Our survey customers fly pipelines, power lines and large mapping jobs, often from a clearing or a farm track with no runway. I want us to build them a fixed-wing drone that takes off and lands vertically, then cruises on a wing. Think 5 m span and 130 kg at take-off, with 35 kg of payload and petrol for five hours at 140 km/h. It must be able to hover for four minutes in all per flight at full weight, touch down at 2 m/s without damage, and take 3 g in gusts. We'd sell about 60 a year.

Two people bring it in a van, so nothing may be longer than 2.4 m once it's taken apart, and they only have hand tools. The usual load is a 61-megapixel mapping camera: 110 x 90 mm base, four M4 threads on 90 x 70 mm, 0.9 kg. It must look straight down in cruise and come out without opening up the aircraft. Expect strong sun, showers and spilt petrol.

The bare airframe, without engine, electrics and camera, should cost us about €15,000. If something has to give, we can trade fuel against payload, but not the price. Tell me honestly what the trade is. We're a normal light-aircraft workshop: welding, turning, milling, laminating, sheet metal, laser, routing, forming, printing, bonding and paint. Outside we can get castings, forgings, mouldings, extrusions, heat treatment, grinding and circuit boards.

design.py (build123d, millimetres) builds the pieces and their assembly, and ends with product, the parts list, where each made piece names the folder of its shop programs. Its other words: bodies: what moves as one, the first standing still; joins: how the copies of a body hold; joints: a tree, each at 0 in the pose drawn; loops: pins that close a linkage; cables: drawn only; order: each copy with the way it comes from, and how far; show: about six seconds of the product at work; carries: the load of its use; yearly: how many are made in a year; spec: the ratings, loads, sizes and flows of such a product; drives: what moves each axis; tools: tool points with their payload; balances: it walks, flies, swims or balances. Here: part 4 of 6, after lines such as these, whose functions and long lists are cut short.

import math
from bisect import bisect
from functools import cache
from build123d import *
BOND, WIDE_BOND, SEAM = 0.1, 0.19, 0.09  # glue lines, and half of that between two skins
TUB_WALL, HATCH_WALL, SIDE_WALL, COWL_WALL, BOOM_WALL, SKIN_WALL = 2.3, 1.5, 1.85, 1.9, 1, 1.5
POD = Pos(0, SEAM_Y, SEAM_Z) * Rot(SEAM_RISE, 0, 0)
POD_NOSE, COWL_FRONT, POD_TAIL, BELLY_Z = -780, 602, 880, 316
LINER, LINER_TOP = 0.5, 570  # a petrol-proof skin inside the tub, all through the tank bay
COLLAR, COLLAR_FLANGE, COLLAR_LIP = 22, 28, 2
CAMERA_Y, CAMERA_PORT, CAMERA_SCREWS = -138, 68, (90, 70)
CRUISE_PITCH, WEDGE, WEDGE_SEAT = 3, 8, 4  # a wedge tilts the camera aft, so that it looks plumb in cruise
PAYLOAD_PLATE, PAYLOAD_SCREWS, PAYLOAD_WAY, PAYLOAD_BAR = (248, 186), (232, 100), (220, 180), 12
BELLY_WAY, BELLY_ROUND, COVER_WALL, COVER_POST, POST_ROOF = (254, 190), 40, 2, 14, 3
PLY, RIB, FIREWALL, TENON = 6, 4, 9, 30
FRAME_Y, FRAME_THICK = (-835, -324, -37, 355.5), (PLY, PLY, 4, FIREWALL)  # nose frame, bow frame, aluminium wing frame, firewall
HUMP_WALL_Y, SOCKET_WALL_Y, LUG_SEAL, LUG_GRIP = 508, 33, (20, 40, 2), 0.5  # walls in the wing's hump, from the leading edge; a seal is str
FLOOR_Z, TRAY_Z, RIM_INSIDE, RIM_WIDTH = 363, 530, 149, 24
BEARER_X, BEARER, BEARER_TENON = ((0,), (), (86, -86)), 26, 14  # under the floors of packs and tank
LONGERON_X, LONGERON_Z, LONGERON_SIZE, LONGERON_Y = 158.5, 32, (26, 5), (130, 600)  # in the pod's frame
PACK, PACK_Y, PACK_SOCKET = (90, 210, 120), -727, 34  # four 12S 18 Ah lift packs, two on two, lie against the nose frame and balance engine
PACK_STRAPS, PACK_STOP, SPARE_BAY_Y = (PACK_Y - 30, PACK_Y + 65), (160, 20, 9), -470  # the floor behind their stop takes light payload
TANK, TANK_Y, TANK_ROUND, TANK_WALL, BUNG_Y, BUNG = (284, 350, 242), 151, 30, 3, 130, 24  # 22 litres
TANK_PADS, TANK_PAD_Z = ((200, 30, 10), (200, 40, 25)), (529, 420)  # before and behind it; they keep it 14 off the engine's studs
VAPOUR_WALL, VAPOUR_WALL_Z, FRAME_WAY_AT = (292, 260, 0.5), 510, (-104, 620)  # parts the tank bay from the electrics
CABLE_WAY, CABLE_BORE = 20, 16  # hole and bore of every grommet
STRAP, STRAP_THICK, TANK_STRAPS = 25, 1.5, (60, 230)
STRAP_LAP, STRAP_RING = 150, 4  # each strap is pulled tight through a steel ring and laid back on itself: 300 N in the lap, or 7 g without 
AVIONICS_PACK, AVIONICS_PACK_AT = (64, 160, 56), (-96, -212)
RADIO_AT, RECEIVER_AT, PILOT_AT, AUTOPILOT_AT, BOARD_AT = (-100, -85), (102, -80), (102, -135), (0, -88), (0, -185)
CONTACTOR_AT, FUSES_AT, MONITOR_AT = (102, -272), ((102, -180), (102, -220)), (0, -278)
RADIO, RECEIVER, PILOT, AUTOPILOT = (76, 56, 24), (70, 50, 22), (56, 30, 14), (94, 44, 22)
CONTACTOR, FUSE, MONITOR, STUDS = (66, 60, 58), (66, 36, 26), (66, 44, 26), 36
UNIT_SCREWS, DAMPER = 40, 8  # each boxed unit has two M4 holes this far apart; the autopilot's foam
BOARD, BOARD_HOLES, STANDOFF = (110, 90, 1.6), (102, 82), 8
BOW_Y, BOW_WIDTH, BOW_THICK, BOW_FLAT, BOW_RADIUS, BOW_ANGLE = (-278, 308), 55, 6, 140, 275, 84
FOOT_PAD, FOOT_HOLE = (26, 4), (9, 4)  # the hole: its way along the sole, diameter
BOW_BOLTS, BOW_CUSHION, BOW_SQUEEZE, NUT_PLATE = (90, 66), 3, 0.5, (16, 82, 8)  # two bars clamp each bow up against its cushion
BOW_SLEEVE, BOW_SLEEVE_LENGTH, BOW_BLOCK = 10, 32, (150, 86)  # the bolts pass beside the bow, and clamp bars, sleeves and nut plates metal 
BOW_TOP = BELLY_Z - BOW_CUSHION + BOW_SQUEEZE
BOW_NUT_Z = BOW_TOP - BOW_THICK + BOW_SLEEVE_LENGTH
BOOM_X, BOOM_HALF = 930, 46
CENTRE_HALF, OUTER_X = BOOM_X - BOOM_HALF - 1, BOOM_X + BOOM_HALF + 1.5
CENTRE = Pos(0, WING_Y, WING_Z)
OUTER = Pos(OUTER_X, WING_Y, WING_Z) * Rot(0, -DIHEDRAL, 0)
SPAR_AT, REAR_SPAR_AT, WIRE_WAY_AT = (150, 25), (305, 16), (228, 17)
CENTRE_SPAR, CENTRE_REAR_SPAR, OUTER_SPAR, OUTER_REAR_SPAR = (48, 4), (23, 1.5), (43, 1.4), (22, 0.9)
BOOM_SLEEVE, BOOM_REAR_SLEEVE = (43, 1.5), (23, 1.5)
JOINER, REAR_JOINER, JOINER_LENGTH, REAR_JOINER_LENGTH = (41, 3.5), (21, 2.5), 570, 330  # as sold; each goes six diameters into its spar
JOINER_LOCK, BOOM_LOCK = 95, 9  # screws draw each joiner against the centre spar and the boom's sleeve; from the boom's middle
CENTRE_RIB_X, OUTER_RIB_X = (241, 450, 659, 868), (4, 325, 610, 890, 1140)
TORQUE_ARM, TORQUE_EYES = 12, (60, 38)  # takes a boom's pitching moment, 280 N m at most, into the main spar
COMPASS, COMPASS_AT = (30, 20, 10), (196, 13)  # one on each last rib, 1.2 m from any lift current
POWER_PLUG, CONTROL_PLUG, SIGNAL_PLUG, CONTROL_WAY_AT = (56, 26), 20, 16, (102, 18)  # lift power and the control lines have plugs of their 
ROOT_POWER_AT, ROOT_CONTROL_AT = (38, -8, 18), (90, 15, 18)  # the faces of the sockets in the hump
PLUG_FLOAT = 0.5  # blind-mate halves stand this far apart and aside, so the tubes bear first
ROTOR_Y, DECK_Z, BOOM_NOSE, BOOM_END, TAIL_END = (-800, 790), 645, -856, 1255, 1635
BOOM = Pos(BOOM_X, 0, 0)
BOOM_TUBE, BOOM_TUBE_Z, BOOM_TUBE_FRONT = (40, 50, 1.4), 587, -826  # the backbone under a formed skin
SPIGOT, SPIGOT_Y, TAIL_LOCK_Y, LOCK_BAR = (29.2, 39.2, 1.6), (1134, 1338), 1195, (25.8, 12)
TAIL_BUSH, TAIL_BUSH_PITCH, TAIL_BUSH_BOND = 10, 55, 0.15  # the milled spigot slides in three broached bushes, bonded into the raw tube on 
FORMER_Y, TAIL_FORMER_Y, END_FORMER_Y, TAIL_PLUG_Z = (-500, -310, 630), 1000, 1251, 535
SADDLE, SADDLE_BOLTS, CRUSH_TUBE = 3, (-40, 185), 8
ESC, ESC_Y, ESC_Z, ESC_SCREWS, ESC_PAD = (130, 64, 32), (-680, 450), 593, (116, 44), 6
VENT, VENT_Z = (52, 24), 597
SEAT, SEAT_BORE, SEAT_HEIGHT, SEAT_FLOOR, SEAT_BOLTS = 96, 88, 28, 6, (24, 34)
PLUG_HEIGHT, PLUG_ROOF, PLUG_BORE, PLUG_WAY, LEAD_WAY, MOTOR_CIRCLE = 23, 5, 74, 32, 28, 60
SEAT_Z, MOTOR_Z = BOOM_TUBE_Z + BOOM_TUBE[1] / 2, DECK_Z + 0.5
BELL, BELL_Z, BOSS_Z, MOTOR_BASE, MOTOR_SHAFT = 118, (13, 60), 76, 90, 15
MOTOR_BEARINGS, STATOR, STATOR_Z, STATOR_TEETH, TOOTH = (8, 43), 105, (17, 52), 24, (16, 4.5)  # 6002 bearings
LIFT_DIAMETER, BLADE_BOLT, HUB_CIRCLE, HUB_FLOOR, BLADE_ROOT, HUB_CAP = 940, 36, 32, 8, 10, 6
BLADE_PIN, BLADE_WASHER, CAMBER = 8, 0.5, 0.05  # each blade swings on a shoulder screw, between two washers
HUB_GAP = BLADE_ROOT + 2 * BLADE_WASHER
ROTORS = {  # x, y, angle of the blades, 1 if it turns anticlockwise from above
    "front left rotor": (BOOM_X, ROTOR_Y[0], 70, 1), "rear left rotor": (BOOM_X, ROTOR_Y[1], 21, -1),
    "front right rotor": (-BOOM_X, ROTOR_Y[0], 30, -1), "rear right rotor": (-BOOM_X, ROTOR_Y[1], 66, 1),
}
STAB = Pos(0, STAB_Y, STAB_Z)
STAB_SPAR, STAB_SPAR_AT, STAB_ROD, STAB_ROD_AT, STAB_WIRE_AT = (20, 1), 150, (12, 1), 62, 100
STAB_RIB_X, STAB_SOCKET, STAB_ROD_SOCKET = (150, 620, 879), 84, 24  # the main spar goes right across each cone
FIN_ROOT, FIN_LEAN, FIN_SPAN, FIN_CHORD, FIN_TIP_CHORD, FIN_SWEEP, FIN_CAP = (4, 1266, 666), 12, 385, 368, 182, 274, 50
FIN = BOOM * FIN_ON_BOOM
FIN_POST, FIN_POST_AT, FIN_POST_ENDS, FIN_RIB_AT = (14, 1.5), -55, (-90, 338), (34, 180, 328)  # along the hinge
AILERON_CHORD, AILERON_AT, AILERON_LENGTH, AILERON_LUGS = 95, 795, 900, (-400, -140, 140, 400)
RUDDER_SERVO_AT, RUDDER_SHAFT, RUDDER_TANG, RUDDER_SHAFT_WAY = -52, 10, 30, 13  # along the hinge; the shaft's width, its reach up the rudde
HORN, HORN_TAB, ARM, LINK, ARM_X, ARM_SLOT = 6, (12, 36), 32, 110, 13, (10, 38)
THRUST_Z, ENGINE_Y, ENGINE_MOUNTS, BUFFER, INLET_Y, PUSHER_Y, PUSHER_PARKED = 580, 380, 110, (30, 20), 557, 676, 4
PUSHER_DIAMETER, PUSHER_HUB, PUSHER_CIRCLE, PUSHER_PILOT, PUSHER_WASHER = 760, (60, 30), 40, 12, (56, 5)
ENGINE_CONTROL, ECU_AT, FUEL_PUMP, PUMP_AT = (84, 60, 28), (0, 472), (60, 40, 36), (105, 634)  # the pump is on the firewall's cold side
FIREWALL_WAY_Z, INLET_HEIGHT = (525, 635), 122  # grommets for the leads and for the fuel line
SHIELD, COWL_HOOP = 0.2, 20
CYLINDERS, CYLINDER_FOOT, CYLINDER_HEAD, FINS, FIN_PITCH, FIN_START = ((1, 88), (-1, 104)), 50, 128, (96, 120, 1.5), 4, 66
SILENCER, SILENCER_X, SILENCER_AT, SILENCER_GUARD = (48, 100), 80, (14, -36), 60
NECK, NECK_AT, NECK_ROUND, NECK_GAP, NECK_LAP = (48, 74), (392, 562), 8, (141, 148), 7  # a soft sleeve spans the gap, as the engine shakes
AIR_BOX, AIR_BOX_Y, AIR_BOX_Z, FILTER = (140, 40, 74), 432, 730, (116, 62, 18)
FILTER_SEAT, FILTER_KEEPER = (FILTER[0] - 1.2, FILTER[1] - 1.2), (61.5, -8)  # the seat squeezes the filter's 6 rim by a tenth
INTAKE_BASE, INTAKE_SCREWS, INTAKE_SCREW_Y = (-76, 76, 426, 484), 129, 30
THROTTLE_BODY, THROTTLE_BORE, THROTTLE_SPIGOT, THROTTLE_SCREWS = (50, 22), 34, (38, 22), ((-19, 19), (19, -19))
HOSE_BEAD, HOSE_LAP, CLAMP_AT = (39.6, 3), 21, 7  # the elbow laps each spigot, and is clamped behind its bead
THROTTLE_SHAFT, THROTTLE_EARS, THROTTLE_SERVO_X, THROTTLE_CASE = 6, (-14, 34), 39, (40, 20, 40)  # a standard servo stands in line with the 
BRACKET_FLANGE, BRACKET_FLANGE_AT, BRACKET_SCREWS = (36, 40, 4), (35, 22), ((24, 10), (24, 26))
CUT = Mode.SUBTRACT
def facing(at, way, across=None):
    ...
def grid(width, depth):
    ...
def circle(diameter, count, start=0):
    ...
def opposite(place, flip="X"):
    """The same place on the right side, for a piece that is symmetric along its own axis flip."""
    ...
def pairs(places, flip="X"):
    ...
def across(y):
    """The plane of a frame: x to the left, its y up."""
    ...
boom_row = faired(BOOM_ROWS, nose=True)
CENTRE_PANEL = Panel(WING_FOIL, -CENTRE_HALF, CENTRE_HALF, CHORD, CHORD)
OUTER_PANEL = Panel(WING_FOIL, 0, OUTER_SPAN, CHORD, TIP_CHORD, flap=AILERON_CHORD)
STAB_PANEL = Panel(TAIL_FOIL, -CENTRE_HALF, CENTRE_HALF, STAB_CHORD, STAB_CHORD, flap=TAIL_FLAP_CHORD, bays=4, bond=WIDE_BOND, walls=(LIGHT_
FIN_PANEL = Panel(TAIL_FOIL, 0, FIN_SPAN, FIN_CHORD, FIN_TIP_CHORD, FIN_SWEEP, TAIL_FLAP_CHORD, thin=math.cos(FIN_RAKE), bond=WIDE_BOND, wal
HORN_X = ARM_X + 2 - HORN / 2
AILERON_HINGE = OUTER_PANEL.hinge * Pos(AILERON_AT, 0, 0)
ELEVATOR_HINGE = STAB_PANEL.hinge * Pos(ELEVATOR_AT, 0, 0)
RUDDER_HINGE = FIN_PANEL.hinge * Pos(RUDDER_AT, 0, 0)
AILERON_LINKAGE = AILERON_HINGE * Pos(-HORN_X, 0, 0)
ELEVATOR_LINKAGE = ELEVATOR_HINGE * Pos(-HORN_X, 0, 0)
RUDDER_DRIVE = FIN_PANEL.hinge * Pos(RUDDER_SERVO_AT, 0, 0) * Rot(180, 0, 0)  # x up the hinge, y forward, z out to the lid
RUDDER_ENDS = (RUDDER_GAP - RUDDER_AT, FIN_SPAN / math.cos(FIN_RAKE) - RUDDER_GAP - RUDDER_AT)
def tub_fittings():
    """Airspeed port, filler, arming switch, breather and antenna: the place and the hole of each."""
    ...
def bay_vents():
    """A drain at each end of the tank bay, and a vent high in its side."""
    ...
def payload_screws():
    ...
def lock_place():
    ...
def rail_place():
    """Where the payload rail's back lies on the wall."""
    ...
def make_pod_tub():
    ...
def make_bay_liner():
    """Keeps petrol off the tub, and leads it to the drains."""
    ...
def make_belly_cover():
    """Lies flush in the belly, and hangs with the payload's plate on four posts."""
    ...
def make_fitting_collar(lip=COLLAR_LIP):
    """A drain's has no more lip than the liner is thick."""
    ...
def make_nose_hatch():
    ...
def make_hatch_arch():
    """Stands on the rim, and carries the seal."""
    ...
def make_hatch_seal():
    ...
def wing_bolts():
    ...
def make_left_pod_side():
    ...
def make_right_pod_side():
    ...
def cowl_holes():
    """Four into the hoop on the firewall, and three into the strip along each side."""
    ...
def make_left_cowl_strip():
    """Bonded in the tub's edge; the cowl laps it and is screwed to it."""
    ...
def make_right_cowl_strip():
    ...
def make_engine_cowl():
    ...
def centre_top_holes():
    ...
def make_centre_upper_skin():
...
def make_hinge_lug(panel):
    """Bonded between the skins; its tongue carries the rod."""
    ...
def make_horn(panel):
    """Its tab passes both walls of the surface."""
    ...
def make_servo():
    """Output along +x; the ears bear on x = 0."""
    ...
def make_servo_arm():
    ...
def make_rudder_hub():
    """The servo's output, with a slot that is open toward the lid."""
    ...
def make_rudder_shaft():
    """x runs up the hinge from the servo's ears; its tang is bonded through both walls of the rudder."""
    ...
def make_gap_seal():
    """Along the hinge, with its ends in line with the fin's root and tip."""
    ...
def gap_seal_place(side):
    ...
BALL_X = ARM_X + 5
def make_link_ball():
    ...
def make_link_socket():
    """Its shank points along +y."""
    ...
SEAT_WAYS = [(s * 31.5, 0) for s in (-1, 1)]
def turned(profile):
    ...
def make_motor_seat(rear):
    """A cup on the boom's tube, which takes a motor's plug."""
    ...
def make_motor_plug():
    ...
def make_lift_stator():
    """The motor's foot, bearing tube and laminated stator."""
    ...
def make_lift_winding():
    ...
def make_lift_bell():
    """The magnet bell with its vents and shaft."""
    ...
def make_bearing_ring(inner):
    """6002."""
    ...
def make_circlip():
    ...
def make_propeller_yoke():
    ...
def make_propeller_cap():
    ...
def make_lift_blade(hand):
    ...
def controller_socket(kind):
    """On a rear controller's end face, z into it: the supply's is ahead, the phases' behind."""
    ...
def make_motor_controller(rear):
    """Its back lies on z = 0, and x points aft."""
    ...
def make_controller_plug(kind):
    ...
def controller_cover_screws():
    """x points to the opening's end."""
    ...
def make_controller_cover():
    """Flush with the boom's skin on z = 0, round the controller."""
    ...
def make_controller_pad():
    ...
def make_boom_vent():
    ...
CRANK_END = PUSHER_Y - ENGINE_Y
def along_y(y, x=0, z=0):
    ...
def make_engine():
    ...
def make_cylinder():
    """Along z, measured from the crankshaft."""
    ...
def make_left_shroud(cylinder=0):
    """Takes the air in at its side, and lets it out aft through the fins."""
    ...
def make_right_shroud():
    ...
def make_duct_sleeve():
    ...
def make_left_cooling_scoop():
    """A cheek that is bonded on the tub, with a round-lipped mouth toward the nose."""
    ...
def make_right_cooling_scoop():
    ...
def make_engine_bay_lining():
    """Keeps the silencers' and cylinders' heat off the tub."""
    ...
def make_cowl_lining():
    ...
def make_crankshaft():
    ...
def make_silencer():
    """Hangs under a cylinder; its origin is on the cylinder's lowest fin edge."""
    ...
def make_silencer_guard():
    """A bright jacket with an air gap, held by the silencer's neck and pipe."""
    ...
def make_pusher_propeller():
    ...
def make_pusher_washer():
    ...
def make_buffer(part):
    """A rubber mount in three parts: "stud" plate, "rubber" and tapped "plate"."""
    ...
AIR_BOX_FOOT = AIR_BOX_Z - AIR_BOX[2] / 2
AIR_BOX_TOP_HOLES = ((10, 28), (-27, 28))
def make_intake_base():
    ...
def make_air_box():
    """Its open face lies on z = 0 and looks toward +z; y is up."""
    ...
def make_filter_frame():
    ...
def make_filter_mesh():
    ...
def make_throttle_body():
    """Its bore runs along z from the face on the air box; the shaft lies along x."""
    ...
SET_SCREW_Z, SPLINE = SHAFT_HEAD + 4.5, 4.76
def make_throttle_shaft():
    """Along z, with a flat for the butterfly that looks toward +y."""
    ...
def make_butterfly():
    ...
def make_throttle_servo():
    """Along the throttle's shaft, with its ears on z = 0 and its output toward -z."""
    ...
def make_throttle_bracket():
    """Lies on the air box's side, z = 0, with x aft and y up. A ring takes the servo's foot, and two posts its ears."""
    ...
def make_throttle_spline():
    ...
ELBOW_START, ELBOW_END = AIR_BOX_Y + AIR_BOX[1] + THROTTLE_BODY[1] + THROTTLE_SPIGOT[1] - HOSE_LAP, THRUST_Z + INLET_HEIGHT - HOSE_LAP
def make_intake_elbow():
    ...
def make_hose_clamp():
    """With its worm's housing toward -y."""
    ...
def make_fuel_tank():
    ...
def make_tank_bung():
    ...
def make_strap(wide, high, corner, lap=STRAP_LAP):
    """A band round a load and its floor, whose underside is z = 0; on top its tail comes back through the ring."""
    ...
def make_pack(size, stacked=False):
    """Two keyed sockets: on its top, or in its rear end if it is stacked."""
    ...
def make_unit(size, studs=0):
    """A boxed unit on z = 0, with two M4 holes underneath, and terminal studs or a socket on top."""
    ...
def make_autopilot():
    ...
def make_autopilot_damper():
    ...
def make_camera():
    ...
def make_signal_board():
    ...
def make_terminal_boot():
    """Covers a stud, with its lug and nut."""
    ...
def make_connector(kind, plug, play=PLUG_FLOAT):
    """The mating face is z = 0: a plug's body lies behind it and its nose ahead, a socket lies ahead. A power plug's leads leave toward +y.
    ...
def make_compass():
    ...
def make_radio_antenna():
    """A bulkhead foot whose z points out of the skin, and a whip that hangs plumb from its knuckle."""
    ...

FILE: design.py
def make_antenna():
    with BuildPart() as dome:
        with BuildSketch():
            RectangleRounded(44, 44, 8)
        extrude(amount=15, taper=10)
        fillet(dome.faces().sort_by(Axis.Z)[-1].edges(), 3)
    return dome.part


def make_wall_fitting(shank, head, high, inside, bore=0):
    """A flanged bulkhead fitting with a threaded shank; z points out."""
    return turned([(bore / 2, -inside), (shank / 2, -inside), (shank / 2, 0), (head / 2, 0), (head / 2, high - 1), (head / 2 - 1, high), (bore / 2, high)])


def make_arming_switch():
    """M16 x 1 panel bush; z points out."""
    return turned([(0, -20), (8, -20), (8, 0), (10.5, 0), (10.5, 1.5), (9.5, 2.5), (6.5, 2.5), (6.5, 1.5), (6, 1.5), (6, 3.5), (0, 3.5)])


def make_beacon():
    with BuildPart() as beacon:
        with BuildSketch():
            SlotOverall(46, 8, rotation=90)
        extrude(amount=6)
        fillet(beacon.faces().sort_by(Axis.Z)[-1].edges(), 3)
    return beacon.part


# ---------------------------------------------------------------- Standard parts

CAP_HEADS = {2: (3.8, 1.5), 2.5: (4.5, 2), 3: (5.5, 2.5), 4: (7, 3), 5: (8.5, 4), 6: (10, 5), 8: (13, 6)}  # head, key
NUTS = {3: (5.5, 2.4), 5: (8, 4.7), 6: (10, 5.2), 8: (13, 6.8), 12: (18, 10.8), 16: (19, 3)}  # across flats, height
LOCK_NUTS = {5: (7.5, 6.2), 6: (9.4, 7), 8: (12.2, 9.2)}  # collar, height
PAN_HEADS = {2.9: (5.5, 2.4), 3.5: (6.6, 2.9)}


@cache
def make_cap_screw(d, length):
    head, key = CAP_HEADS[d]
    with BuildPart() as screw:
        add(turned([(0, -length), (0.4 * d, -length), (d / 2, 0.1 * d - length), (d / 2, 0), (head / 2, 0), (head / 2, 0.9 * d), (head / 2 - 0.1 * d, d), (0, d)]))
        with BuildSketch(Plane.XY.offset(d)):
            RegularPolygon(key / 2, 6, major_radius=False)
        extrude(amount=-0.55 * d, mode=CUT)
    return screw.part


@cache
def make_shoulder_screw(length):
    """ISO 7379, with an M6 thread."""
    r = BLADE_PIN / 2 - 0.015
    with BuildPart() as screw:
        add(turned([(0, -length - 11), (2.4, -length - 11), (3, -length - 10.4), (3, -length), (r, -length), (r, 0), (6.5, 0), (6.5, 5), (6, 5.5), (0, 5.5)]))
        with BuildSketch(Plane.XY.offset(5.5)):
            RegularPolygon(2, 6, major_radius=False)
        extrude(amount=-3.3, mode=CUT)
    return screw.part


@cache
def make_tapping_screw(d, length):
    head, high = PAN_HEADS[d]
    with BuildPart() as screw:
        add(turned([(0, -length), (0.1 * d, -length), (d / 2, 0.8 * d - length), (d / 2, 0), (head / 2, 0), (head / 2, 0.58 * high), (head / 3, high), (0, high)]))
        with Locations(Location((0, 0, high), 0), Location((0, 0, high), 90)):
            Box(d, 0.8, high, mode=CUT)
    return screw.part


def make_hexagon_bolt(d, length):
    with BuildPart() as bolt:
        add(turned([(0, -length), (0.4 * d, -length), (d / 2, 0.1 * d - length), (d / 2, 0), (0, 0)]))
        with BuildSketch():
            RegularPolygon(NUTS[d][0] / 2, 6, major_radius=False)
        extrude(amount=0.7 * d)
    return bolt.part


def make_nut(d, high=None):
    flats, usual = NUTS[d]
    with BuildPart() as nut:
        with BuildSketch():
            RegularPolygon(flats / 2, 6, major_radius=False)
            Circle(d / 2, mode=CUT)
        extrude(amount=high or usual)
    return nut.part


@cache
def make_lock_nut(d):
    collar, high = LOCK_NUTS[d]
    with BuildPart() as nut:
        add(make_nut(d))
        add(make_sleeve(collar, d, high))
    return nut.part


def make_set_screw(d, length):
    with BuildPart() as screw:
        add(turned([(0, -length), (0.35 * d, -length), (d / 2, 0.15 * d - length), (d / 2, 0), (0, 0)]))
        with BuildSketch():
            RegularPolygon(d / 4, 6, major_radius=False)
        extrude(amount=-0.4 * d, mode=CUT)
    return screw.part


def make_grommet(hole, bore, panel):
    r = hole / 2
    return turned([(bore / 2, -2), (r - 0.4, -2), (r + 0.7, 0), (r + 0.05, 0), (r + 0.05, panel), (r + 2, panel), (r + 2, panel + 1.5), (bore / 2, panel + 1.5)])


def make_sleeve(outside, bore, length):
    return turned([(bore / 2, 0), (outside / 2, 0), (outside / 2, length), (bore / 2, length)])


def make_threaded_rod(d, length):
    return turned([(0, -length), (d / 2, -length), (d / 2, 0), (0, 0)])


# ---------------------------------------------------------------- Places; of sided copies the left ones come first

HERE, SIDEWAYS, UPSIDE_DOWN = Location(), Plane.YZ.location, Rot(180, 0, 0)
RIGHT_BOOM, RIGHT_OUTER, RIGHT_FIN = (opposite(place) for place in (BOOM, OUTER, FIN))


def up(z):
    return Pos(0, 0, z)


def at_x(x):
    return Plane.YZ.offset(x).location


def at_y(y):
    return across(y).location


def on_booms(*places):
    return [boom * place for boom in (BOOM, RIGHT_BOOM) for place in places]


def each(frames, *places):
    return [frame * place for frame in frames for place in places]


def spots(points, z=0):
    return [Pos(x, y, z) for x, y in points]


# Pod
FLOOR_TOP, TRAY_TOP, FIREWALL_BACK = FLOOR_Z + PLY / 2, TRAY_Z + PLY / 2, FRAME_Y[3] + FIREWALL / 2
BOWS = [Pos(0, y, 0) for y in BOW_Y]
TRAY_BARS = [facing((*at, TRAY_TOP - PLY - LOCK_BAR[0] / 2), (0, 1, 0), (0, 0, 1)) for at in TRAY_LOCKS]
LOCKS, RAILS = pairs([POD * lock_place()]), pairs([POD * rail_place()])
TANK_AT = Pos(0, TANK_Y, FLOOR_TOP + TANK[2] / 2)
STUDDED = ((CONTACTOR_AT, CONTACTOR), *((at, FUSE) for at in FUSES_AT), (MONITOR_AT, MONITOR))
STUD_FEET = [Pos(x + s * STUDS / 2, y, TRAY_TOP + size[2]) for (x, y), size in STUDDED for s in (1, -1)]
PORT, FILLER, SWITCH, BREATHER, WHIP_FOOT = (POD * place for place, _ in tub_fittings())
PAYLOAD_Z, FRAME_BACK = FLOOR_TOP - PLY, FRAME_Y[2] + FRAME_THICK[2] / 2
*DRAINS, BAY_VENT = (POD * place for place in bay_vents())
CAMERA = Pos(0, CAMERA_Y, PAYLOAD_Z) * ON_WEDGE
ANTENNA = CENTRE * centre_top_holes()[0][0] * up(BOND)

# Engine and intake
ENGINE, PUSHER = Pos(0, ENGINE_Y, THRUST_Z), along_y(PUSHER_Y, 0, THRUST_Z) * Rot(0, 0, PUSHER_PARKED)
BUFFERS = [along_y(FIREWALL_BACK, x, THRUST_Z + z) for x, z in grid(ENGINE_MOUNTS, ENGINE_MOUNTS)]
ECU, PUMP = along_y(FIREWALL_BACK + SHIELD, *ECU_AT), along_y(FIREWALL_BACK - FIREWALL, *PUMP_AT) * UPSIDE_DOWN
SILENCERS = [ENGINE * Pos(s * SILENCER_X, y, -FINS[1] / 2) for s, y in CYLINDERS]
AIR_BOX_AT = facing((0, AIR_BOX_Y, AIR_BOX_Z), (0, -1, 0), (1, 0, 0))
THROTTLE = along_y(AIR_BOX_Y + AIR_BOX[1], 0, AIR_BOX_Z)
THROTTLE_AXIS = (0, AIR_BOX_Y + AIR_BOX[1] + THROTTLE_BODY[1] / 2, AIR_BOX_Z)
THROTTLE_SPINDLE = facing(THROTTLE_AXIS, (1, 0, 0), (0, 0, -1))
THROTTLE_SERVO = facing(THROTTLE_AXIS, (1, 0, 0), (0, 0, 1)) * up(THROTTLE_SERVO_X)
THROTTLE_BRACKET = Pos(0, AIR_BOX_Y, AIR_BOX_Z) * at_x(AIR_BOX[0] / 2)

# Wing joints and plugs
SPAR_LINE, REAR_SPAR_LINE, WIRE_LINE, CONTROL_LINE = (CENTRE * Pos(0, *at) for at in (SPAR_AT, REAR_SPAR_AT, WIRE_WAY_AT, CONTROL_WAY_AT))

POWER_JOINTS, CONTROL_JOINTS = (pairs([line * facing((CENTRE_HALF, 0, 0), (-1, 0, 0), (0, 1, 0))]) for line in (WIRE_LINE, CONTROL_LINE))
ROOT_JOINTS, ROOT_CONTROLS = (pairs([CENTRE * along_y(y, x, z)]) for x, y, z in (ROOT_POWER_AT, ROOT_CONTROL_AT))
SIGNAL_JOINTS = pairs([WIRE_LINE * at_x(2 * BOOM_X - CENTRE_HALF), BOOM * facing((0, BOOM_END + PLUG_FLOAT, TAIL_PLUG_Z), (0, -1, 0))])
LOCKED_TUBES = ((BOOM_X - JOINER_LOCK, CENTRE_SPAR[0]), (BOOM_X + BOOM_LOCK, BOOM_SLEEVE[0]))
JOINER_LOCKS = pairs([SPAR_LINE * Pos(x, 0, d / 2) for x, d in LOCKED_TUBES])
JOINER_NUTS = pairs([SPAR_LINE * at_x(x) for x, _ in LOCKED_TUBES])

# Lift drives, in the order of ROTORS
SEATS = on_booms(*(Pos(0, y, SEAT_Z) for y in ROTOR_Y))
SEAT_BLOCKS = on_booms(*(up(BOOM_TUBE_Z) * at_y(y + s * SEAT_BOLTS[1] / 2) for y in ROTOR_Y for s in (-1, 1)))
MOTORS = [Pos(x, y, MOTOR_Z) * Rot(0, 0, 90 * (y > 0)) for x, y, _, _ in ROTORS.values()]
BELLS = [Pos(x, y, MOTOR_Z) * Rot(0, 0, angle) for x, y, angle, _ in ROTORS.values()]
HUB_TOP = BOSS_Z + HUB_FLOOR + HUB_GAP + HUB_CAP
BLADE_PINS = circle(2 * BLADE_BOLT, 2)
CONTROLLERS = pairs([facing((BOOM_X - BOOM_TUBE[0] / 2 - ESC_PAD, y, ESC_Z), (-1, 0, 0), (0, 1, 0)) for y in ESC_Y], "Y")
COVERS = each(CONTROLLERS[1::2], up(BOOM_HALF - BOOM_TUBE[0] / 2 - ESC_PAD))
COVER_SCREWS = each(COVERS, *controller_cover_screws())


def blade_places(hand):
    bells = [bell for bell, rotor in zip(BELLS, ROTORS.values()) if rotor[3] == hand]
    return each(bells, *(Location((0, 0, BOSS_Z + HUB_FLOOR + HUB_GAP / 2), angle) for angle in (0, 180)))


# Control surfaces, in the order of FLAPS
PANELS = {"Aileron": OUTER, "Elevator": STAB, "Rudder": FIN}
HINGES = {"Aileron": OUTER * AILERON_HINGE, "Elevator": STAB * ELEVATOR_HINGE, "Rudder": FIN * RUDDER_HINGE}
LINKAGES = [OUTER * AILERON_LINKAGE, STAB * ELEVATOR_LINKAGE]
RUDDER_SERVO = FIN * RUDDER_DRIVE
LINK_EYES = [facing((BALL_X, y, -ARM), (1, 0, 0), (0, 0, s)) for y, s in ((-LINK, -1), (0, 1))]
LINK_ROD = LINK - 24
LID_SCREWS = pairs([PANELS[surface] * at for surface in LIDS for at in lid_screws(surface)], "Y")
LID_LANDS = pairs([PANELS[surface] * at * up(-LIDS[surface][-1]) for surface in LIDS for at in lid_screws(surface)], "Y")


def stringer_copies(name):
    """One that crosses the middle has no twin."""
    panel, start, _, _ = STRINGERS[name]
    places = each([{CENTRE_PANEL: CENTRE, OUTER_PANEL: OUTER, STAB_PANEL: STAB}[panel]], *stringer_places(name))
    return places if start < 0 else pairs(places)


def lug_places(*surfaces):
    return pairs([HINGES[surface] * Pos(x, 0, 0) for surface in surfaces for x in FLAPS[surface][2]])


def servo_rib_places(surface):
    panel, along = SERVO_RIBS[surface]
    return pairs([PANELS[surface] * panel.station(along).location], "Z")


def hinge_spar_place(surface, along):
    panel = FLAPS[surface][0]
    return PANELS[surface] * panel.hinge * Pos(along, 0, 0) * at_y(panel.spar_y - RIB / 2)


if __name__ == "__main__":
    assembly = Compound(children=[
        POD * make_pod_tub(),  # Pod tub-1
        HERE * make_bay_liner(),  # Bay liner-1
        POD * make_nose_hatch(),  # Nose hatch-1
        POD * make_left_pod_side(),  # Left pod side-1
        POD * make_right_pod_side(),  # Right pod side-1
        POD * make_engine_cowl(),  # Engine cowl-1
        POD * make_cowl_lining(),  # Cowl lining-1
        HERE * make_engine_bay_lining(),  # Engine bay lining-1
        POD * make_left_cowl_strip(),  # Left cowl strip-1
        POD * make_right_cowl_strip(),  # Right cowl strip-1
        HERE * make_belly_cover(),  # Belly cover-1
        at_y(FRAME_Y[0]) * make_nose_frame(),  # Nose frame-1
        at_y(FRAME_Y[1]) * make_bow_frame(),  # Bow frame-1
        at_y(FRAME_Y[2]) * make_wing_frame(),  # Wing frame-1
        at_y(FRAME_Y[3]) * make_firewall(),  # Firewall-1
        up(FLOOR_Z) * make_battery_floor(),  # Battery floor-1
        Pos(0, PACK_Y + (PACK[1] + PACK_STOP[1]) / 2, FLOOR_TOP + PACK_STOP[2] / 2) * make_pack_stop(),  # Pack stop-1
        up(FLOOR_Z) * make_payload_floor(),  # Payload floor-1
        up(FLOOR_Z) * make_tank_floor(),  # Tank floor-1
        up(BEARER_Z) * SIDEWAYS * make_bearer(0),  # Battery bearer-1
        *[up(BEARER_Z) * at_x(x) * make_bearer(2) for x in BEARER_X[2]],  # Tank bearer
        at_y(FIREWALL_BACK + SHIELD / 2) * make_heat_shield(),  # Heat shield-1
        at_y(FRAME_BACK + VAPOUR_WALL[2] / 2) * make_vapour_wall(),  # Vapour wall-1
        at_y(FRAME_Y[2]) * make_wall_seal(2),  # Frame seal-1
        at_y(FRAME_Y[3]) * make_wall_seal(3),  # Firewall seal-1
        along_y(FRAME_BACK - FRAME_THICK[2], *FRAME_WAY_AT) * make_grommet(CABLE_WAY, CABLE_BORE, FRAME_THICK[2]),  # Frame grommet-1
        *[along_y(FIREWALL_BACK - FIREWALL, 0, z) * make_grommet(CABLE_WAY, CABLE_BORE, FIREWALL) for z in FIREWALL_WAY_Z],  # Firewall grommet
        up(TRAY_Z) * make_avionics_tray(),  # Avionics tray-1
        *[at * make_cap_screw(5, 16) for at in spots(TRAY_LOCKS, TRAY_TOP)],  # Tray lock
        POD * up(-BOND - PLY / 2) * make_hatch_rim(),  # Hatch rim-1
        POD * SIDEWAYS * make_hatch_hook(),  # Hatch hook-1
        POD * make_hatch_arch(),  # Hatch arch-1
        POD * make_hatch_seal(),  # Hatch seal-1
        *[at * make_hatch_tab() for at in LOCKS],  # Hatch tab
        *[at * up(NUTS[5][1] - 11) * UPSIDE_DOWN * make_lock_nut(5) for at in LOCKS],  # Lock nut
        *[at * make_lock_wing() for at in LOCKS],  # Lock wing
        *[at * up(5) * make_hexagon_bolt(5, 20) for at in LOCKS],  # Lock screw
        *[POD * up(LONGERON_Z) * at_x(s * LONGERON_X) * make_longeron() for s in (1, -1)],  # Longeron
        *[at * make_payload_rail() for at in RAILS],  # Payload rail
        *[at * make_cap_screw(4, 10) for at in each(RAILS, *spots(RAIL_HOLES[:2], TUB_WALL + 0.2))],  # Rail screw
        HERE * make_cowl_hoop(),  # Cowl hoop-1
        *[POD * at * make_tapping_screw(3.5, 9.5) for at, _ in cowl_holes()],  # Cowl screw
        PORT * up(0.3) * make_wall_fitting(8, 16, 4, 12, 3),  # Airspeed port-1
        *[at * make_fitting_collar() for at in (FILLER, BREATHER, BAY_VENT)],  # Fitting collar
        *[at * make_fitting_collar(LINER + BOND) for at in DRAINS],  # Drain collar
        FILLER * up(BOND + COLLAR_LIP) * make_wall_fitting(12, 20, 4, 14),  # Fuel filler-1
        SWITCH * make_arming_switch(),  # Arming switch-1
        SWITCH * up(-TUB_WALL - 0.05) * UPSIDE_DOWN * make_nut(16),  # Switch nut-1
        BREATHER * up(BOND + COLLAR_LIP) * make_wall_fitting(12, 18, 3, 14, 6),  # Tank breather-1
        WHIP_FOOT * make_radio_antenna(),  # Radio antenna-1
        *[at * up(-TUB_WALL - 0.3) * UPSIDE_DOWN * make_nut(8, 4) for at in (PORT, WHIP_FOOT)],  # Fitting nut
        *[at * up(-TUB_WALL - COLLAR_LIP) * UPSIDE_DOWN * make_nut(12, 6) for at in (FILLER, BREATHER)],  # Filler nut
        *[at * make_landing_bow() for at in BOWS],  # Landing bow
        *[at * up(BELLY_Z - BOW_CUSHION / 2) * make_bow_cushion() for at in BOWS],  # Bow cushion
        BOWS[0] * make_bow_block(False),  # Front bow block-1
        BOWS[1] * make_bow_block(True),  # Rear bow block-1
        *[at * Pos(s * BOW_BOLTS[0] / 2, 0, BOW_TOP - BOW_THICK - NUT_PLATE[2] / 2) * make_bow_clamp() for at in BOWS for s in (1, -1)],  # Bow clamp
        *[at * UPSIDE_DOWN * make_cap_screw(6, 50) for at in each(BOWS, *spots(grid(*BOW_BOLTS), BOW_TOP - BOW_THICK - NUT_PLATE[2]))],  # Bow bolt
        *[at * make_sleeve(BOW_SLEEVE, 6.4, BOW_SLEEVE_LENGTH) for at in each(BOWS, *spots(grid(*BOW_BOLTS), BOW_TOP - BOW_THICK))],  # Bow sleeve
        *[at * Pos(s * BOW_BOLTS[0] / 2, 0, BOW_NUT_Z + NUT_PLATE[2] / 2) * make_nut_plate() for at in BOWS for s in (1, -1)],  # Nut plate
        *[at * Pos(s * foot_centre().X, 0, FOOT_PAD[1] / 2) * make_foot_pad() for at in BOWS for s in (1, -1)],  # Foot pad
        *[Pos(s * PACK[0] / 2, PACK_Y, FLOOR_TOP + z) * make_pack(PACK, True) for z in (0, PACK[2]) for s in (1, -1)],  # Lift pack
        *[Pos(0, y, FLOOR_TOP - PLY) * make_strap(2 * PACK[0], 2 * PACK[2] + PLY, 4) for y in PACK_STRAPS],  # Pack strap
        Pos(*AVIONICS_PACK_AT, TRAY_TOP) * make_pack(AVIONICS_PACK),  # Avionics pack-1
        Pos(*AVIONICS_PACK_AT, TRAY_TOP - PLY) * make_strap(AVIONICS_PACK[0], AVIONICS_PACK[2] + PLY, 1, STRAP_LAP / 3),  # Avionics strap-1
        Pos(*RADIO_AT, TRAY_TOP) * make_unit(RADIO),  # Data radio-1
        Pos(*RECEIVER_AT, TRAY_TOP) * make_unit(RECEIVER),  # Satellite receiver-1
        Pos(*CONTACTOR_AT, TRAY_TOP) * make_unit(CONTACTOR, STUDS),  # Contactor-1
        *[Pos(*at, TRAY_TOP) * make_unit(FUSE, STUDS) for at in FUSES_AT],  # Main fuse
        Pos(*MONITOR_AT, TRAY_TOP) * make_unit(MONITOR, STUDS),  # Power monitor-1
        Pos(*PILOT_AT, TRAY_TOP) * make_unit(PILOT),  # Pilot receiver-1
        *[at * UPSIDE_DOWN * make_cap_screw(4, 12) for unit in TRAY_UNITS for at in spots(unit_screws(unit), TRAY_TOP - PLY)],  # Tray screw
        Pos(*AUTOPILOT_AT, TRAY_TOP + DAMPER / 2) * make_autopilot_damper(),  # Autopilot damper-1
        Pos(*AUTOPILOT_AT, TRAY_TOP + DAMPER) * make_autopilot(),  # Autopilot-1
        Pos(*BOARD_AT, TRAY_TOP + STANDOFF) * make_signal_board(),  # Signal board-1
        *[at * make_nut(3, STANDOFF) for at in spots(board_screws(), TRAY_TOP)],  # Board standoff
        *[at * UPSIDE_DOWN * make_cap_screw(3, 10) for at in spots(board_screws(), TRAY_TOP - PLY)],  # Standoff screw
        *[at * make_cap_screw(3, 5) for at in spots(board_screws(), TRAY_TOP + STANDOFF + BOARD[2])],  # Board screw
        *[at * make_terminal_boot() for at in STUD_FEET],  # Terminal boot
        Pos(0, CAMERA_Y, PAYLOAD_Z - PLY / 2) * make_payload_plate(),  # Payload plate-1
        *[Pos(s * PAYLOAD_SCREWS[0] / 2, CAMERA_Y, FLOOR_TOP + PAYLOAD_BAR / 2) * make_payload_bar() for s in (1, -1)],  # Payload bar
        *[at * UPSIDE_DOWN * make_cap_screw(5, 25) for at in spots(payload_screws(), PAYLOAD_Z - PLY - POST_ROOF)],  # Payload screw
        Pos(0, CAMERA_Y, PAYLOAD_Z) * make_camera_wedge(),  # Camera wedge-1
        CAMERA * make_camera(),  # Mapping camera-1
        *[CAMERA * at * UPSIDE_DOWN * make_cap_screw(4, 12) for at in spots(grid(*CAMERA_SCREWS), -WEDGE_SEAT)],  # Camera screw
        TANK_AT * make_fuel_tank(),  # Fuel tank-1
        TANK_AT * Pos(0, BUNG_Y, TANK[2] / 2) * make_tank_bung(),  # Tank bung-1
        *[Pos(0, y, FLOOR_TOP - PLY) * make_strap(TANK[0], TANK[2] + PLY, TANK_ROUND) for y in TANK_STRAPS],  # Tank strap
        up(TANK_PAD_Z[0]) * at_y(FRAME_BACK + VAPOUR_WALL[2] + TANK_PADS[0][2] / 2) * make_tank_pad(False),  # Front tank pad-1
        up(TANK_PAD_Z[1]) * at_y(FIREWALL_BACK - FIREWALL - TANK_PADS[1][2] / 2) * make_tank_pad(True),  # Rear tank pad-1
        ECU * make_unit(ENGINE_CONTROL),  # Engine control unit-1
        PUMP * make_unit(FUEL_PUMP),  # Fuel pump-1
        *[at * UPSIDE_DOWN * make_cap_screw(4, 16) for at in each((ECU, PUMP), *spots(unit_screws((0, 0)), -FIREWALL - SHIELD))],  # Firewall screw
        *[at * make_buffer("stud") for at in BUFFERS],  # Mount stud
        *[at * make_buffer("rubber") for at in BUFFERS],  # Mount rubber
        *[at * make_buffer("plate") for at in BUFFERS],  # Mount plate
        *[at * up(-FIREWALL - 1.6) * make_sleeve(16, 8.4, 1.6) for at in BUFFERS],  # Mount washer
        *[at * up(-FIREWALL - 1.6) * UPSIDE_DOWN * make_lock_nut(8) for at in BUFFERS],  # Mount nut
        *[at * up(BUFFER[1] + 6) * make_cap_screw(8, 12) for at in BUFFERS],  # Engine bolt
        ENGINE * make_engine(),  # Engine-1
        *[ENGINE * facing((0, y, 0), (s, 0, 0), (0, 1, 0)) * make_cylinder() for s, y in CYLINDERS],  # Cylinder
        PUSHER * up(-CRANK_END) * make_crankshaft(),  # Crankshaft-1
        *[at * make_silencer() for at in SILENCERS],  # Silencer
        *[at * make_silencer_guard() for at in SILENCERS],  # Silencer guard
        ENGINE * make_left_shroud(),  # Left shroud-1
        ENGINE * make_right_shroud(),  # Right shroud-1
        *[at * make_duct_sleeve() for at in pairs([Pos(sum(NECK_GAP) / 2, 0, 0)])],  # Duct sleeve
        HERE * make_left_cooling_scoop(),  # Left cooling scoop-1
        HERE * make_right_cooling_scoop(),  # Right cooling scoop-1
        PUSHER * make_pusher_propeller(),  # Pusher propeller-1
        PUSHER * up(PUSHER_HUB[1] + PUSHER_WASHER[1] / 2) * make_pusher_washer(),  # Pusher washer-1
        *[PUSHER * at * make_cap_screw(5, 45) for at in spots(circle(PUSHER_CIRCLE, 6), PUSHER_HUB[1] + PUSHER_WASHER[1])],  # Pusher screw
        HERE * make_intake_base(),  # Intake base-1
        AIR_BOX_AT * make_air_box(),  # Air box-1
        AIR_BOX_AT * make_filter_frame(),  # Filter frame-1
        AIR_BOX_AT * make_filter_mesh(),  # Filter mesh-1
        AIR_BOX_AT * Pos(*FILTER_KEEPER) * make_sleeve(12, 4.3, 1),  # Filter washer-1
        AIR_BOX_AT * Pos(*FILTER_KEEPER, 1) * make_cap_screw(4, 8),  # Filter screw-1
        *[Pos(x, AIR_BOX_Y + y, AIR_BOX_FOOT + AIR_BOX[2]) * make_cap_screw(6, 6) for x, y in AIR_BOX_TOP_HOLES],  # Sensor port plug
        *[Pos(s * INTAKE_SCREWS / 2, AIR_BOX_Y + INTAKE_SCREW_Y, AIR_BOX_FOOT - 4) * UPSIDE_DOWN * make_cap_screw(4, 12) for s in (1, -1)],  # Air box screw
        THROTTLE * make_throttle_body(),  # Throttle body-1
        *[THROTTLE * Pos(x, -z, THROTTLE_BODY[1]) * make_cap_screw(4, 30) for x, z in THROTTLE_SCREWS],  # Throttle body screw
        THROTTLE_SPINDLE * make_throttle_shaft(),  # Throttle shaft-1
        THROTTLE_SPINDLE * along_y(SPLINE / 2 + 3, 0, SET_SCREW_Z) * make_set_screw(3, 3),  # Throttle set screw-1
        THROTTLE * up(THROTTLE_BODY[1] / 2 + 1) * make_butterfly(),  # Butterfly-1
        THROTTLE * up(THROTTLE_BODY[1] / 2 + 1.5) * make_cap_screw(2.5, 4),  # Butterfly screw-1
        THROTTLE_SERVO * make_throttle_servo(),  # Throttle servo-1
        THROTTLE_SERVO * make_throttle_spline(),  # Throttle spline-1
        THROTTLE_BRACKET * make_throttle_bracket(),  # Throttle bracket-1
        *[THROTTLE_BRACKET * at * make_cap_screw(4, 12) for at in spots(BRACKET_SCREWS, BRACKET_FLANGE[2])],  # Bracket screw
        *[THROTTLE_SERVO * Pos(x, 0, 0) * UPSIDE_DOWN * make_tapping_screw(2.9, 9.5) for x in THROTTLE_EARS],  # Throttle servo screw
        HERE * make_intake_elbow(),  # Intake elbow-1
        *[at * up(CLAMP_AT) * make_hose_clamp() for at in (along_y(ELBOW_START, 0, AIR_BOX_Z), Pos(0, INLET_Y, ELBOW_END))],  # Hose clamp
        CENTRE * make_centre_upper_skin(),  # Centre upper skin-1
        CENTRE * make_centre_lower_skin(),  # Centre lower skin-1
        SPAR_LINE * Pos(-CENTRE_HALF, 0, 0) * make_tube("Centre spar"),  # Centre spar-1
        REAR_SPAR_LINE * Pos(-CENTRE_HALF, 0, 0) * make_tube("Centre rear spar"),  # Centre rear spar-1
        *[CENTRE * at_x(s * x) * make_centre_rib() for s in (1, -1) for x in CENTRE_RIB_X],  # Centre rib
        *[at * make_torque_arm() for at in pairs([CENTRE * at_x(CENTRE_RIB_X[-1] + (RIB + TORQUE_ARM) / 2)], "Z")],  # Torque arm
        *[at * make_stringer("Centre stringer") for at in stringer_copies("Centre stringer")],  # Centre stringer
        *[at * make_nose_rod("Centre nose rod") for at in pairs([CENTRE * nose_rod_place("Centre nose rod")])],  # Centre nose rod

        *[CENTRE * at_x(s * LUG_X) * make_lug_rib() for s in (1, -1)],  # Lug rib
        *[at * make_lug_seal() for at in pairs([CENTRE * lug_seal_place()])],  # Lug seal
        CENTRE * at_y(HUMP_WALL_Y) * make_hump_wall(),  # Hump wall-1
        CENTRE * at_y(SOCKET_WALL_Y) * make_socket_wall(),  # Socket wall-1
        *[POD * at * make_cap_screw(8, 16) for at in pairs(wing_bolts())],  # Wing bolt
        ANTENNA * make_antenna(),  # Satellite antenna-1
        *[at * make_connector("Power", False) for at in each(POWER_JOINTS, up(PLUG_FLOAT)) + ROOT_JOINTS],  # Power socket
        *[at * make_connector("Power", True) for at in POWER_JOINTS],  # Power plug
        *[at * make_connector("Power", True, -0.01) for at in ROOT_JOINTS],  # Root plug
        *[at * make_connector("Control", False) for at in each(CONTROL_JOINTS, up(PLUG_FLOAT)) + ROOT_CONTROLS],  # Control socket
        *[at * make_connector("Control", True) for at in CONTROL_JOINTS],  # Control plug
        *[at * make_connector("Control", True, -0.01) for at in ROOT_CONTROLS],  # Root control plug
        *[at * up(PLUG_FLOAT) * make_connector("Signal", False) for at in SIGNAL_JOINTS],  # Signal socket
        *[at * make_connector("Signal", True) for at in SIGNAL_JOINTS],  # Signal plug
        *[at * make_tube("Joiner") for at in pairs([SPAR_LINE * Pos(BOOM_X - JOINER_LENGTH / 2, 0, 0)], "Y")],  # Joiner
        *[at * make_tube("Rear joiner") for at in pairs([REAR_SPAR_LINE * Pos(BOOM_X - REAR_JOINER_LENGTH / 2, 0, 0)], "Y")],  # Rear joiner
        *[at * make_joiner_nut() for at in JOINER_NUTS],  # Joiner nut
        *[at * make_cap_screw(5, 16) for at in JOINER_LOCKS],  # Joiner lock
        OUTER * make_left_wing_upper_skin(),  # Left wing upper skin-1
        OUTER * make_left_wing_lower_skin(),  # Left wing lower skin-1
        OUTER * make_left_wing_tip(),  # Left wing tip-1
        RIGHT_OUTER * make_right_wing_upper_skin(),  # Right wing upper skin-1
        RIGHT_OUTER * make_right_wing_lower_skin(),  # Right wing lower skin-1
        RIGHT_OUTER * make_right_wing_tip(),  # Right wing tip-1
        *[at * make_tube("Outer spar") for at in pairs([SPAR_LINE * Pos(OUTER_TUBE_X, 0, 0)], "Y")],  # Outer spar
        *[at * make_tube("Outer rear spar") for at in pairs([REAR_SPAR_LINE * Pos(OUTER_TUBE_X, 0, 0)], "Y")],  # Outer rear spar
        *[at * make_outer_rib(0) for at in pairs([OUTER * at_x(OUTER_RIB_X[0])], "Z")],  # Wing rib A
        *[at * make_outer_rib(1) for at in pairs([OUTER * at_x(OUTER_RIB_X[1])], "Z")],  # Wing rib B
        *[at * make_outer_rib(2) for at in pairs([OUTER * at_x(OUTER_RIB_X[2])], "Z")],  # Wing rib C
        *[at * make_outer_rib(3) for at in pairs([OUTER * at_x(OUTER_RIB_X[3])], "Z")],  # Wing rib D
        *[at * make_outer_rib(4) for at in pairs([OUTER * at_x(OUTER_RIB_X[4])], "Z")],  # Wing rib E
        *[at * make_stringer("Long stringer") for at in stringer_copies("Long stringer")],  # Long stringer
        *[at * make_stringer("Short stringer") for at in stringer_copies("Short stringer")],  # Short stringer
        *[at * make_stringer("Belly stringer") for at in stringer_copies("Belly stringer")],  # Belly stringer
        *[at * make_stringer("Middle stringer") for at in stringer_copies("Middle stringer")],  # Middle stringer
        *[at * make_stringer("Root stringer") for at in stringer_copies("Root stringer")],  # Root stringer
        *[at * make_stringer("Tip stringer") for at in stringer_copies("Tip stringer")],  # Tip stringer
        *[at * make_nose_rod("Outer nose rod") for at in pairs([OUTER * nose_rod_place("Outer nose rod")])],  # Outer nose rod
        *[at * make_compass() for at in pairs([OUTER * at_x(OUTER_RIB_X[-1] + RIB / 2) * Pos(*COMPASS_AT)])],  # Compass
        BOOM * make_left_boom_outer_half(),  # Left boom outer half-1
        BOOM * make_left_boom_inner_half(),  # Left boom inner half-1
        RIGHT_BOOM * make_right_boom_outer_half(),  # Right boom outer half-1
        RIGHT_BOOM * make_right_boom_inner_half(),  # Right boom inner half-1
        *[at * make_box_tube("Boom tube") for at in on_booms(Pos(0, BOOM_TUBE_FRONT, BOOM_TUBE_Z))],  # Boom tube
        *[at * make_tail_bush() for at in on_booms(*(up(BOOM_TUBE_Z) * at_y(TAIL_LOCK_Y + k * TAIL_BUSH_PITCH) for k in (-1, 0, 1)))],  # Tail bush
        *[at * make_boom_former(FORMER_Y[0]) for at in on_booms(*map(at_y, FORMER_Y))],  # Boom former
        *[at * make_boom_former(TAIL_FORMER_Y) for at in on_booms(at_y(TAIL_FORMER_Y))],  # Tail former
        *[at * make_boom_former(END_FORMER_Y, True) for at in on_booms(at_y(END_FORMER_Y))],  # End former
        *[at * make_saddle_plate(False) for at in pairs([BOOM * at_x((BOOM_TUBE[0] + SADDLE) / 2)], "Z")],  # Saddle plate
        *[at * make_saddle_plate(True) for at in pairs([BOOM * at_x(-(BOOM_TUBE[0] + SADDLE) / 2)], "Z")],  # Inner saddle plate
        *[at * make_sleeve(CRUSH_TUBE, 5.3, BOOM_TUBE[0]) for at in on_booms(*(Pos(0, y, BOOM_TUBE_Z) * at_x(-BOOM_TUBE[0] / 2) for y in SADDLE_BOLTS))],  # Saddle spacer
        *[at * make_cap_screw(5, 55) for at in on_booms(*(Pos(0, y, BOOM_TUBE_Z) * at_x(BOOM_TUBE[0] / 2 + SADDLE) for y in SADDLE_BOLTS))],  # Saddle bolt
        *[at * UPSIDE_DOWN * make_lock_nut(5) for at in on_booms(*(Pos(0, y, BOOM_TUBE_Z) * at_x(-BOOM_TUBE[0] / 2 - SADDLE) for y in SADDLE_BOLTS))],  # Saddle nut
        *[at * make_tube("Boom sleeve") for at in pairs([SPAR_LINE * Pos(CENTRE_HALF, 0, 0)], "Y")],  # Boom sleeve
        *[at * make_tube("Boom rear sleeve") for at in pairs([REAR_SPAR_LINE * Pos(CENTRE_HALF, 0, 0)], "Y")],  # Boom rear sleeve
        *[at * make_boom_vent() for at in pairs([facing((BOOM_X - boom_row(ROTOR_Y[1])[0], ROTOR_Y[1], VENT_Z), (-1, 0, 0), (0, 1, 0))])],  # Boom vent
        *[at * make_motor_seat(False) for at in SEATS[::2]],  # Front motor seat
        *[at * make_motor_seat(True) for at in SEATS[1::2]],  # Rear motor seat
        *[at * make_seat_block() for at in SEAT_BLOCKS],  # Seat block
        *[at * make_cap_screw(5, 20) for at in each(SEATS, *spots(grid(*SEAT_BOLTS), SEAT_FLOOR))],  # Seat bolt
        *[at * make_grommet(CABLE_WAY, CABLE_BORE, SEAT_FLOOR) for at in pairs([SEATS[1] * Pos(*SEAT_WAYS[0])])],  # Seat grommet
        *[at * make_cap_screw(4, 12) for at in on_booms(*radial_screws())],  # Seat screw
        *[at * up(-ESC_PAD / 2) * make_controller_pad() for at in CONTROLLERS],  # Controller pad
        *[at * make_motor_controller(False) for at in CONTROLLERS[::2]],  # Motor controller
        *[at * make_motor_controller(True) for at in CONTROLLERS[1::2]],  # Rear motor controller
        *[at * make_controller_plug("Supply") for at in each(CONTROLLERS[1::2], controller_socket("Supply"))],  # Supply plug
        *[at * make_controller_plug("Phase") for at in each(CONTROLLERS[1::2], controller_socket("Phase"))],  # Phase plug
        *[at * make_controller_cover() for at in COVERS],  # Controller cover
        *[at * make_cap_screw(4, 30) for at in each(CONTROLLERS, *spots(grid(*ESC_SCREWS), ESC[2] - 7))],  # Controller screw
        *[at * make_motor_plug() for at in MOTORS],  # Motor plug
        *[at * UPSIDE_DOWN * make_cap_screw(6, 14) for at in each(MOTORS, *spots(circle(MOTOR_CIRCLE, 4, 45), -PLUG_ROOF))],  # Motor screw
        *[at * make_lift_stator() for at in MOTORS],  # Lift stator
        *[at * make_lift_winding() for at in MOTORS],  # Lift winding
        *[at * make_bearing_ring(False) for at in each(MOTORS, *map(up, MOTOR_BEARINGS))],  # Bearing outer ring
        *[at * make_bearing_ring(True) for at in each(BELLS, *map(up, MOTOR_BEARINGS))],  # Bearing inner ring
        *[at * make_lift_bell() for at in BELLS],  # Lift bell
        *[at * up(MOTOR_BEARINGS[0] - 1) * make_circlip() for at in BELLS],  # Circlip
        *[at * up(BOSS_Z) * make_propeller_yoke() for at in BELLS],  # Propeller yoke
        *[at * up(HUB_TOP - HUB_CAP / 2) * make_propeller_cap() for at in BELLS],  # Propeller cap
        *[at * make_lift_blade(-1) for at in blade_places(-1)],  # Clockwise blade
        *[at * make_lift_blade(1) for at in blade_places(1)],  # Anticlockwise blade
        *[at * make_cap_screw(4, 35) for at in each(BELLS, *spots(circle(HUB_CIRCLE, 4, 45), HUB_TOP))],  # Hub screw
        *[at * make_shoulder_screw(HUB_TOP - BOSS_Z) for at in each(BELLS, *spots(BLADE_PINS, HUB_TOP))],  # Blade bolt
        *[at * up(z) * make_sleeve(22, 8.2, BLADE_WASHER) for at in each(BELLS, *spots(BLADE_PINS, BOSS_Z + HUB_FLOOR)) for z in (0, HUB_GAP - BLADE_WASHER)],  # Blade washer
        *[at * UPSIDE_DOWN * make_lock_nut(6) for at in each(BELLS, *spots(BLADE_PINS, BOSS_Z))],  # Blade nut
        BOOM * make_left_tail_cone(),  # Left tail cone-1
        RIGHT_BOOM * make_right_tail_cone(),  # Right tail cone-1
        *[at * make_box_tube("Tail spigot") for at in on_booms(Pos(0, SPIGOT_Y[0], BOOM_TUBE_Z))],  # Tail spigot
        *[at * make_spigot_nose() for at in on_booms(up(BOOM_TUBE_Z) * at_y(SPIGOT_Y[0]))],  # Spigot nose
        *[at * make_lock_bar() for at in pairs([BOOM * Pos(0, TAIL_LOCK_Y, BOOM_TUBE_Z)], "Z") + TRAY_BARS],  # Lock bar
        *[at * make_cap_screw(5, 16) for at in on_booms(*pairs([Pos(0, TAIL_LOCK_Y, BOOM_TUBE_Z) * at_x(BOOM_TUBE[0] / 2)]))],  # Tail lock
        STAB * make_stabiliser_upper_skin(),  # Stabiliser upper skin-1
        STAB * make_stabiliser_lower_skin(),  # Stabiliser lower skin-1
        STAB * Pos(-STAB_SPAR_HALF, STAB_SPAR_AT, 0) * make_tube("Stabiliser spar"),  # Stabiliser spar-1
        STAB * Pos(-STAB_ROD_HALF, STAB_ROD_AT, 0) * make_tube("Stabiliser front spar"),  # Stabiliser front spar-1
        *[STAB * at_x(s * x) * make_stabiliser_rib() for s in (1, -1) for x in STAB_RIB_X],  # Stabiliser rib
        *[at * make_stringer("Stabiliser stringer") for at in stringer_copies("Stabiliser stringer")],  # Stabiliser stringer
        *[at * make_stringer("Stabiliser middle stringer") for at in stringer_copies("Stabiliser middle stringer")],  # Stabiliser middle stringer
        *[at * make_stringer("Stabiliser end stringer") for at in stringer_copies("Stabiliser end stringer")],  # Stabiliser end stringer
        FIN * make_left_fin_inner_skin(),  # Left fin inner skin-1
        FIN * make_left_fin_outer_skin(),  # Left fin outer skin-1
        RIGHT_FIN * make_right_fin_inner_skin(),  # Right fin inner skin-1
        RIGHT_FIN * make_right_fin_outer_skin(),  # Right fin outer skin-1
        *[at * make_fin_tip() for at in pairs([FIN], "Z")],  # Fin tip
        *[at * make_beacon() for at in pairs([FIN * BEACON_AT])],  # Beacon
        *[at * make_tube("Fin post") for at in pairs([FIN * FIN_PANEL.hinge * Pos(FIN_POST_ENDS[0], FIN_POST_AT, 0)], "Y")],  # Fin post
        *[at * make_fin_rib(0) for at in pairs([FIN * FIN_PANEL.station(FIN_RIB_AT[0]).location], "Z")],  # Fin rib A
        *[at * make_fin_rib(1) for at in pairs([FIN * FIN_PANEL.station(FIN_RIB_AT[1]).location], "Z")],  # Fin rib B
        *[at * make_fin_rib(2) for at in pairs([FIN * FIN_PANEL.station(FIN_RIB_AT[2]).location], "Z")],  # Fin rib C
        *[at * make_hinge_spar("Aileron") for at in pairs([hinge_spar_place("Aileron", AILERON_AT)])],  # Aileron hinge spar
        hinge_spar_place("Elevator", 0) * make_hinge_spar("Elevator"),  # Elevator hinge spar-1
        *[at * make_hinge_spar("Rudder") for at in pairs([hinge_spar_place("Rudder", FIN_SPAN / 2)])],  # Rudder hinge spar
        *[at * make_flap("Aileron") for at in pairs([HINGES["Aileron"]])],  # Aileron
        *[at * make_flap("Elevator") for at in pairs([HINGES["Elevator"]])],  # Elevator
        *[at * make_flap("Rudder") for at in pairs([HINGES["Rudder"]], "Z")],  # Rudder
        *[at * make_hinge_rod("Aileron") for at in pairs([HINGES["Aileron"]])],  # Aileron rod
        *[at * make_hinge_rod("Elevator") for at in pairs([HINGES["Elevator"]])],  # Elevator rod
        *[at * make_hinge_rod("Rudder") for at in pairs([HINGES["Rudder"] * Pos((sum(RUDDER_ENDS) + RUDDER_TANG + 2) / 2, 0, 0)])],  # Rudder rod
        *[at * make_hinge_lug(OUTER_PANEL) for at in lug_places("Aileron")],  # Aileron lug
        *[at * make_hinge_lug(STAB_PANEL) for at in lug_places("Elevator")],  # Tail lug
        *[at * make_hinge_lug(FIN_PANEL) for at in lug_places("Rudder")],  # Rudder lug
        *[at * make_horn(OUTER_PANEL) for at in pairs(each(LINKAGES[:1], at_x(HORN_X)), "Z")],  # Aileron horn
        *[at * make_horn(STAB_PANEL) for at in pairs(each(LINKAGES[1:], at_x(HORN_X)), "Z")],  # Tail horn
        *[at * make_servo_rib("Aileron") for at in servo_rib_places("Aileron")],  # Aileron servo rib
        *[at * make_servo_rib("Elevator") for at in servo_rib_places("Elevator")],  # Elevator servo rib
        *[at * make_gap_seal() for at in pairs([FIN * gap_seal_place(side) for side in (1, -1)], "Z")],  # Gap seal
        *[at * make_rudder_shaft() for at in pairs([RUDDER_SERVO * at_y(0)], "Z")],  # Rudder shaft
        *[at * make_servo() for at in pairs([RUDDER_SERVO], "Z")],  # Rudder servo
        *[at * make_rudder_hub() for at in pairs([RUDDER_SERVO], "Z")],  # Rudder hub
        *[at * make_tapping_screw(2.9, 9.5) for at in pairs([RUDDER_SERVO * Pos(0, y + LINK, z) * at_x(2.5) for y, z in servo_holes()])],  # Rudder servo screw
        *[at * make_tapping_screw(2.9, 9.5) for at in pairs(each([BOOM], *rudder_lid_screws()))],  # Rudder lid screw
        *[at * make_servo() for at in pairs(each(LINKAGES, Pos(0, -LINK, 0)), "Z")],  # Servo
        *[at * make_servo_arm() for at in pairs(each(LINKAGES, Pos(0, -LINK, 0)), "Y")],  # Servo arm
        *[at * make_cap_screw(3, 6) for at in pairs(each(LINKAGES, *(Pos(0, y, z) * at_x(2.5) for y, z in servo_holes())))],  # Servo screw
        OUTER * make_left_lid("Aileron"),  # Left aileron lid-1
        STAB * make_left_lid("Elevator"),  # Left elevator lid-1
        BOOM * make_left_rudder_lid(),  # Left rudder lid-1
        RIGHT_OUTER * make_right_lid("Aileron"),  # Right aileron lid-1
        STAB * make_right_lid("Elevator"),  # Right elevator lid-1
        RIGHT_BOOM * make_right_rudder_lid(),  # Right rudder lid-1
        *[at * make_lid_tab() for at in LID_LANDS + each(COVER_SCREWS, up(-BOOM_WALL - BOND))],  # Lid tab
        *[at * make_tapping_screw(2.9, 9.5) for at in LID_SCREWS + COVER_SCREWS],  # Lid screw
        *[at * make_link_ball() for at in pairs(each(LINKAGES, *LINK_EYES))],  # Link ball
        *[at * make_link_socket() for at in pairs(each(LINKAGES, *LINK_EYES))],  # Link socket
        *[at * along_y(20) * make_nut(3) for at in pairs(each(LINKAGES, *LINK_EYES))],  # Link nut
        *[at * up(3) * make_cap_screw(3, 10) for at in pairs(each(LINKAGES, *LINK_EYES))],  # Link screw
        *[at * make_threaded_rod(3, LINK_ROD) for at in pairs(each(LINKAGES, along_y((LINK_ROD - LINK) / 2, BALL_X, -ARM)))],  # Link rod
    ])


# ---------------------------------------------------------------- The product

UP, DOWN, FORE, AFT, LEFT = (0, 0, 1), (0, 0, -1), (0, -1, 0), (0, 1, 0), (1, 0, 0)
SIDES = ("Left", "Right")
WHITE, BLACK, BARE = "white paint", "#1c1c1e paint", "aluminium"
AL6061, AL7075 = "aluminium 6061-T6", "aluminium 7075-T6"


def one(name, index=0):
    return f"{name}-{index + 1}"


def some(name, count, index=0):
    """The index-th set of count copies."""
    return [one(name, index * count + k) for k in range(count)]


def sided(vector, side):
    """A point or direction of the left side (0), on that side or the right (1)."""
    x, y, z = vector
    return [round(-x if side else x, 4), round(y, 4), round(z, 4)]


def axis(place, name, side=0, sign=1):
    return sided(getattr(Plane(place), name + "_dir") * sign, side)
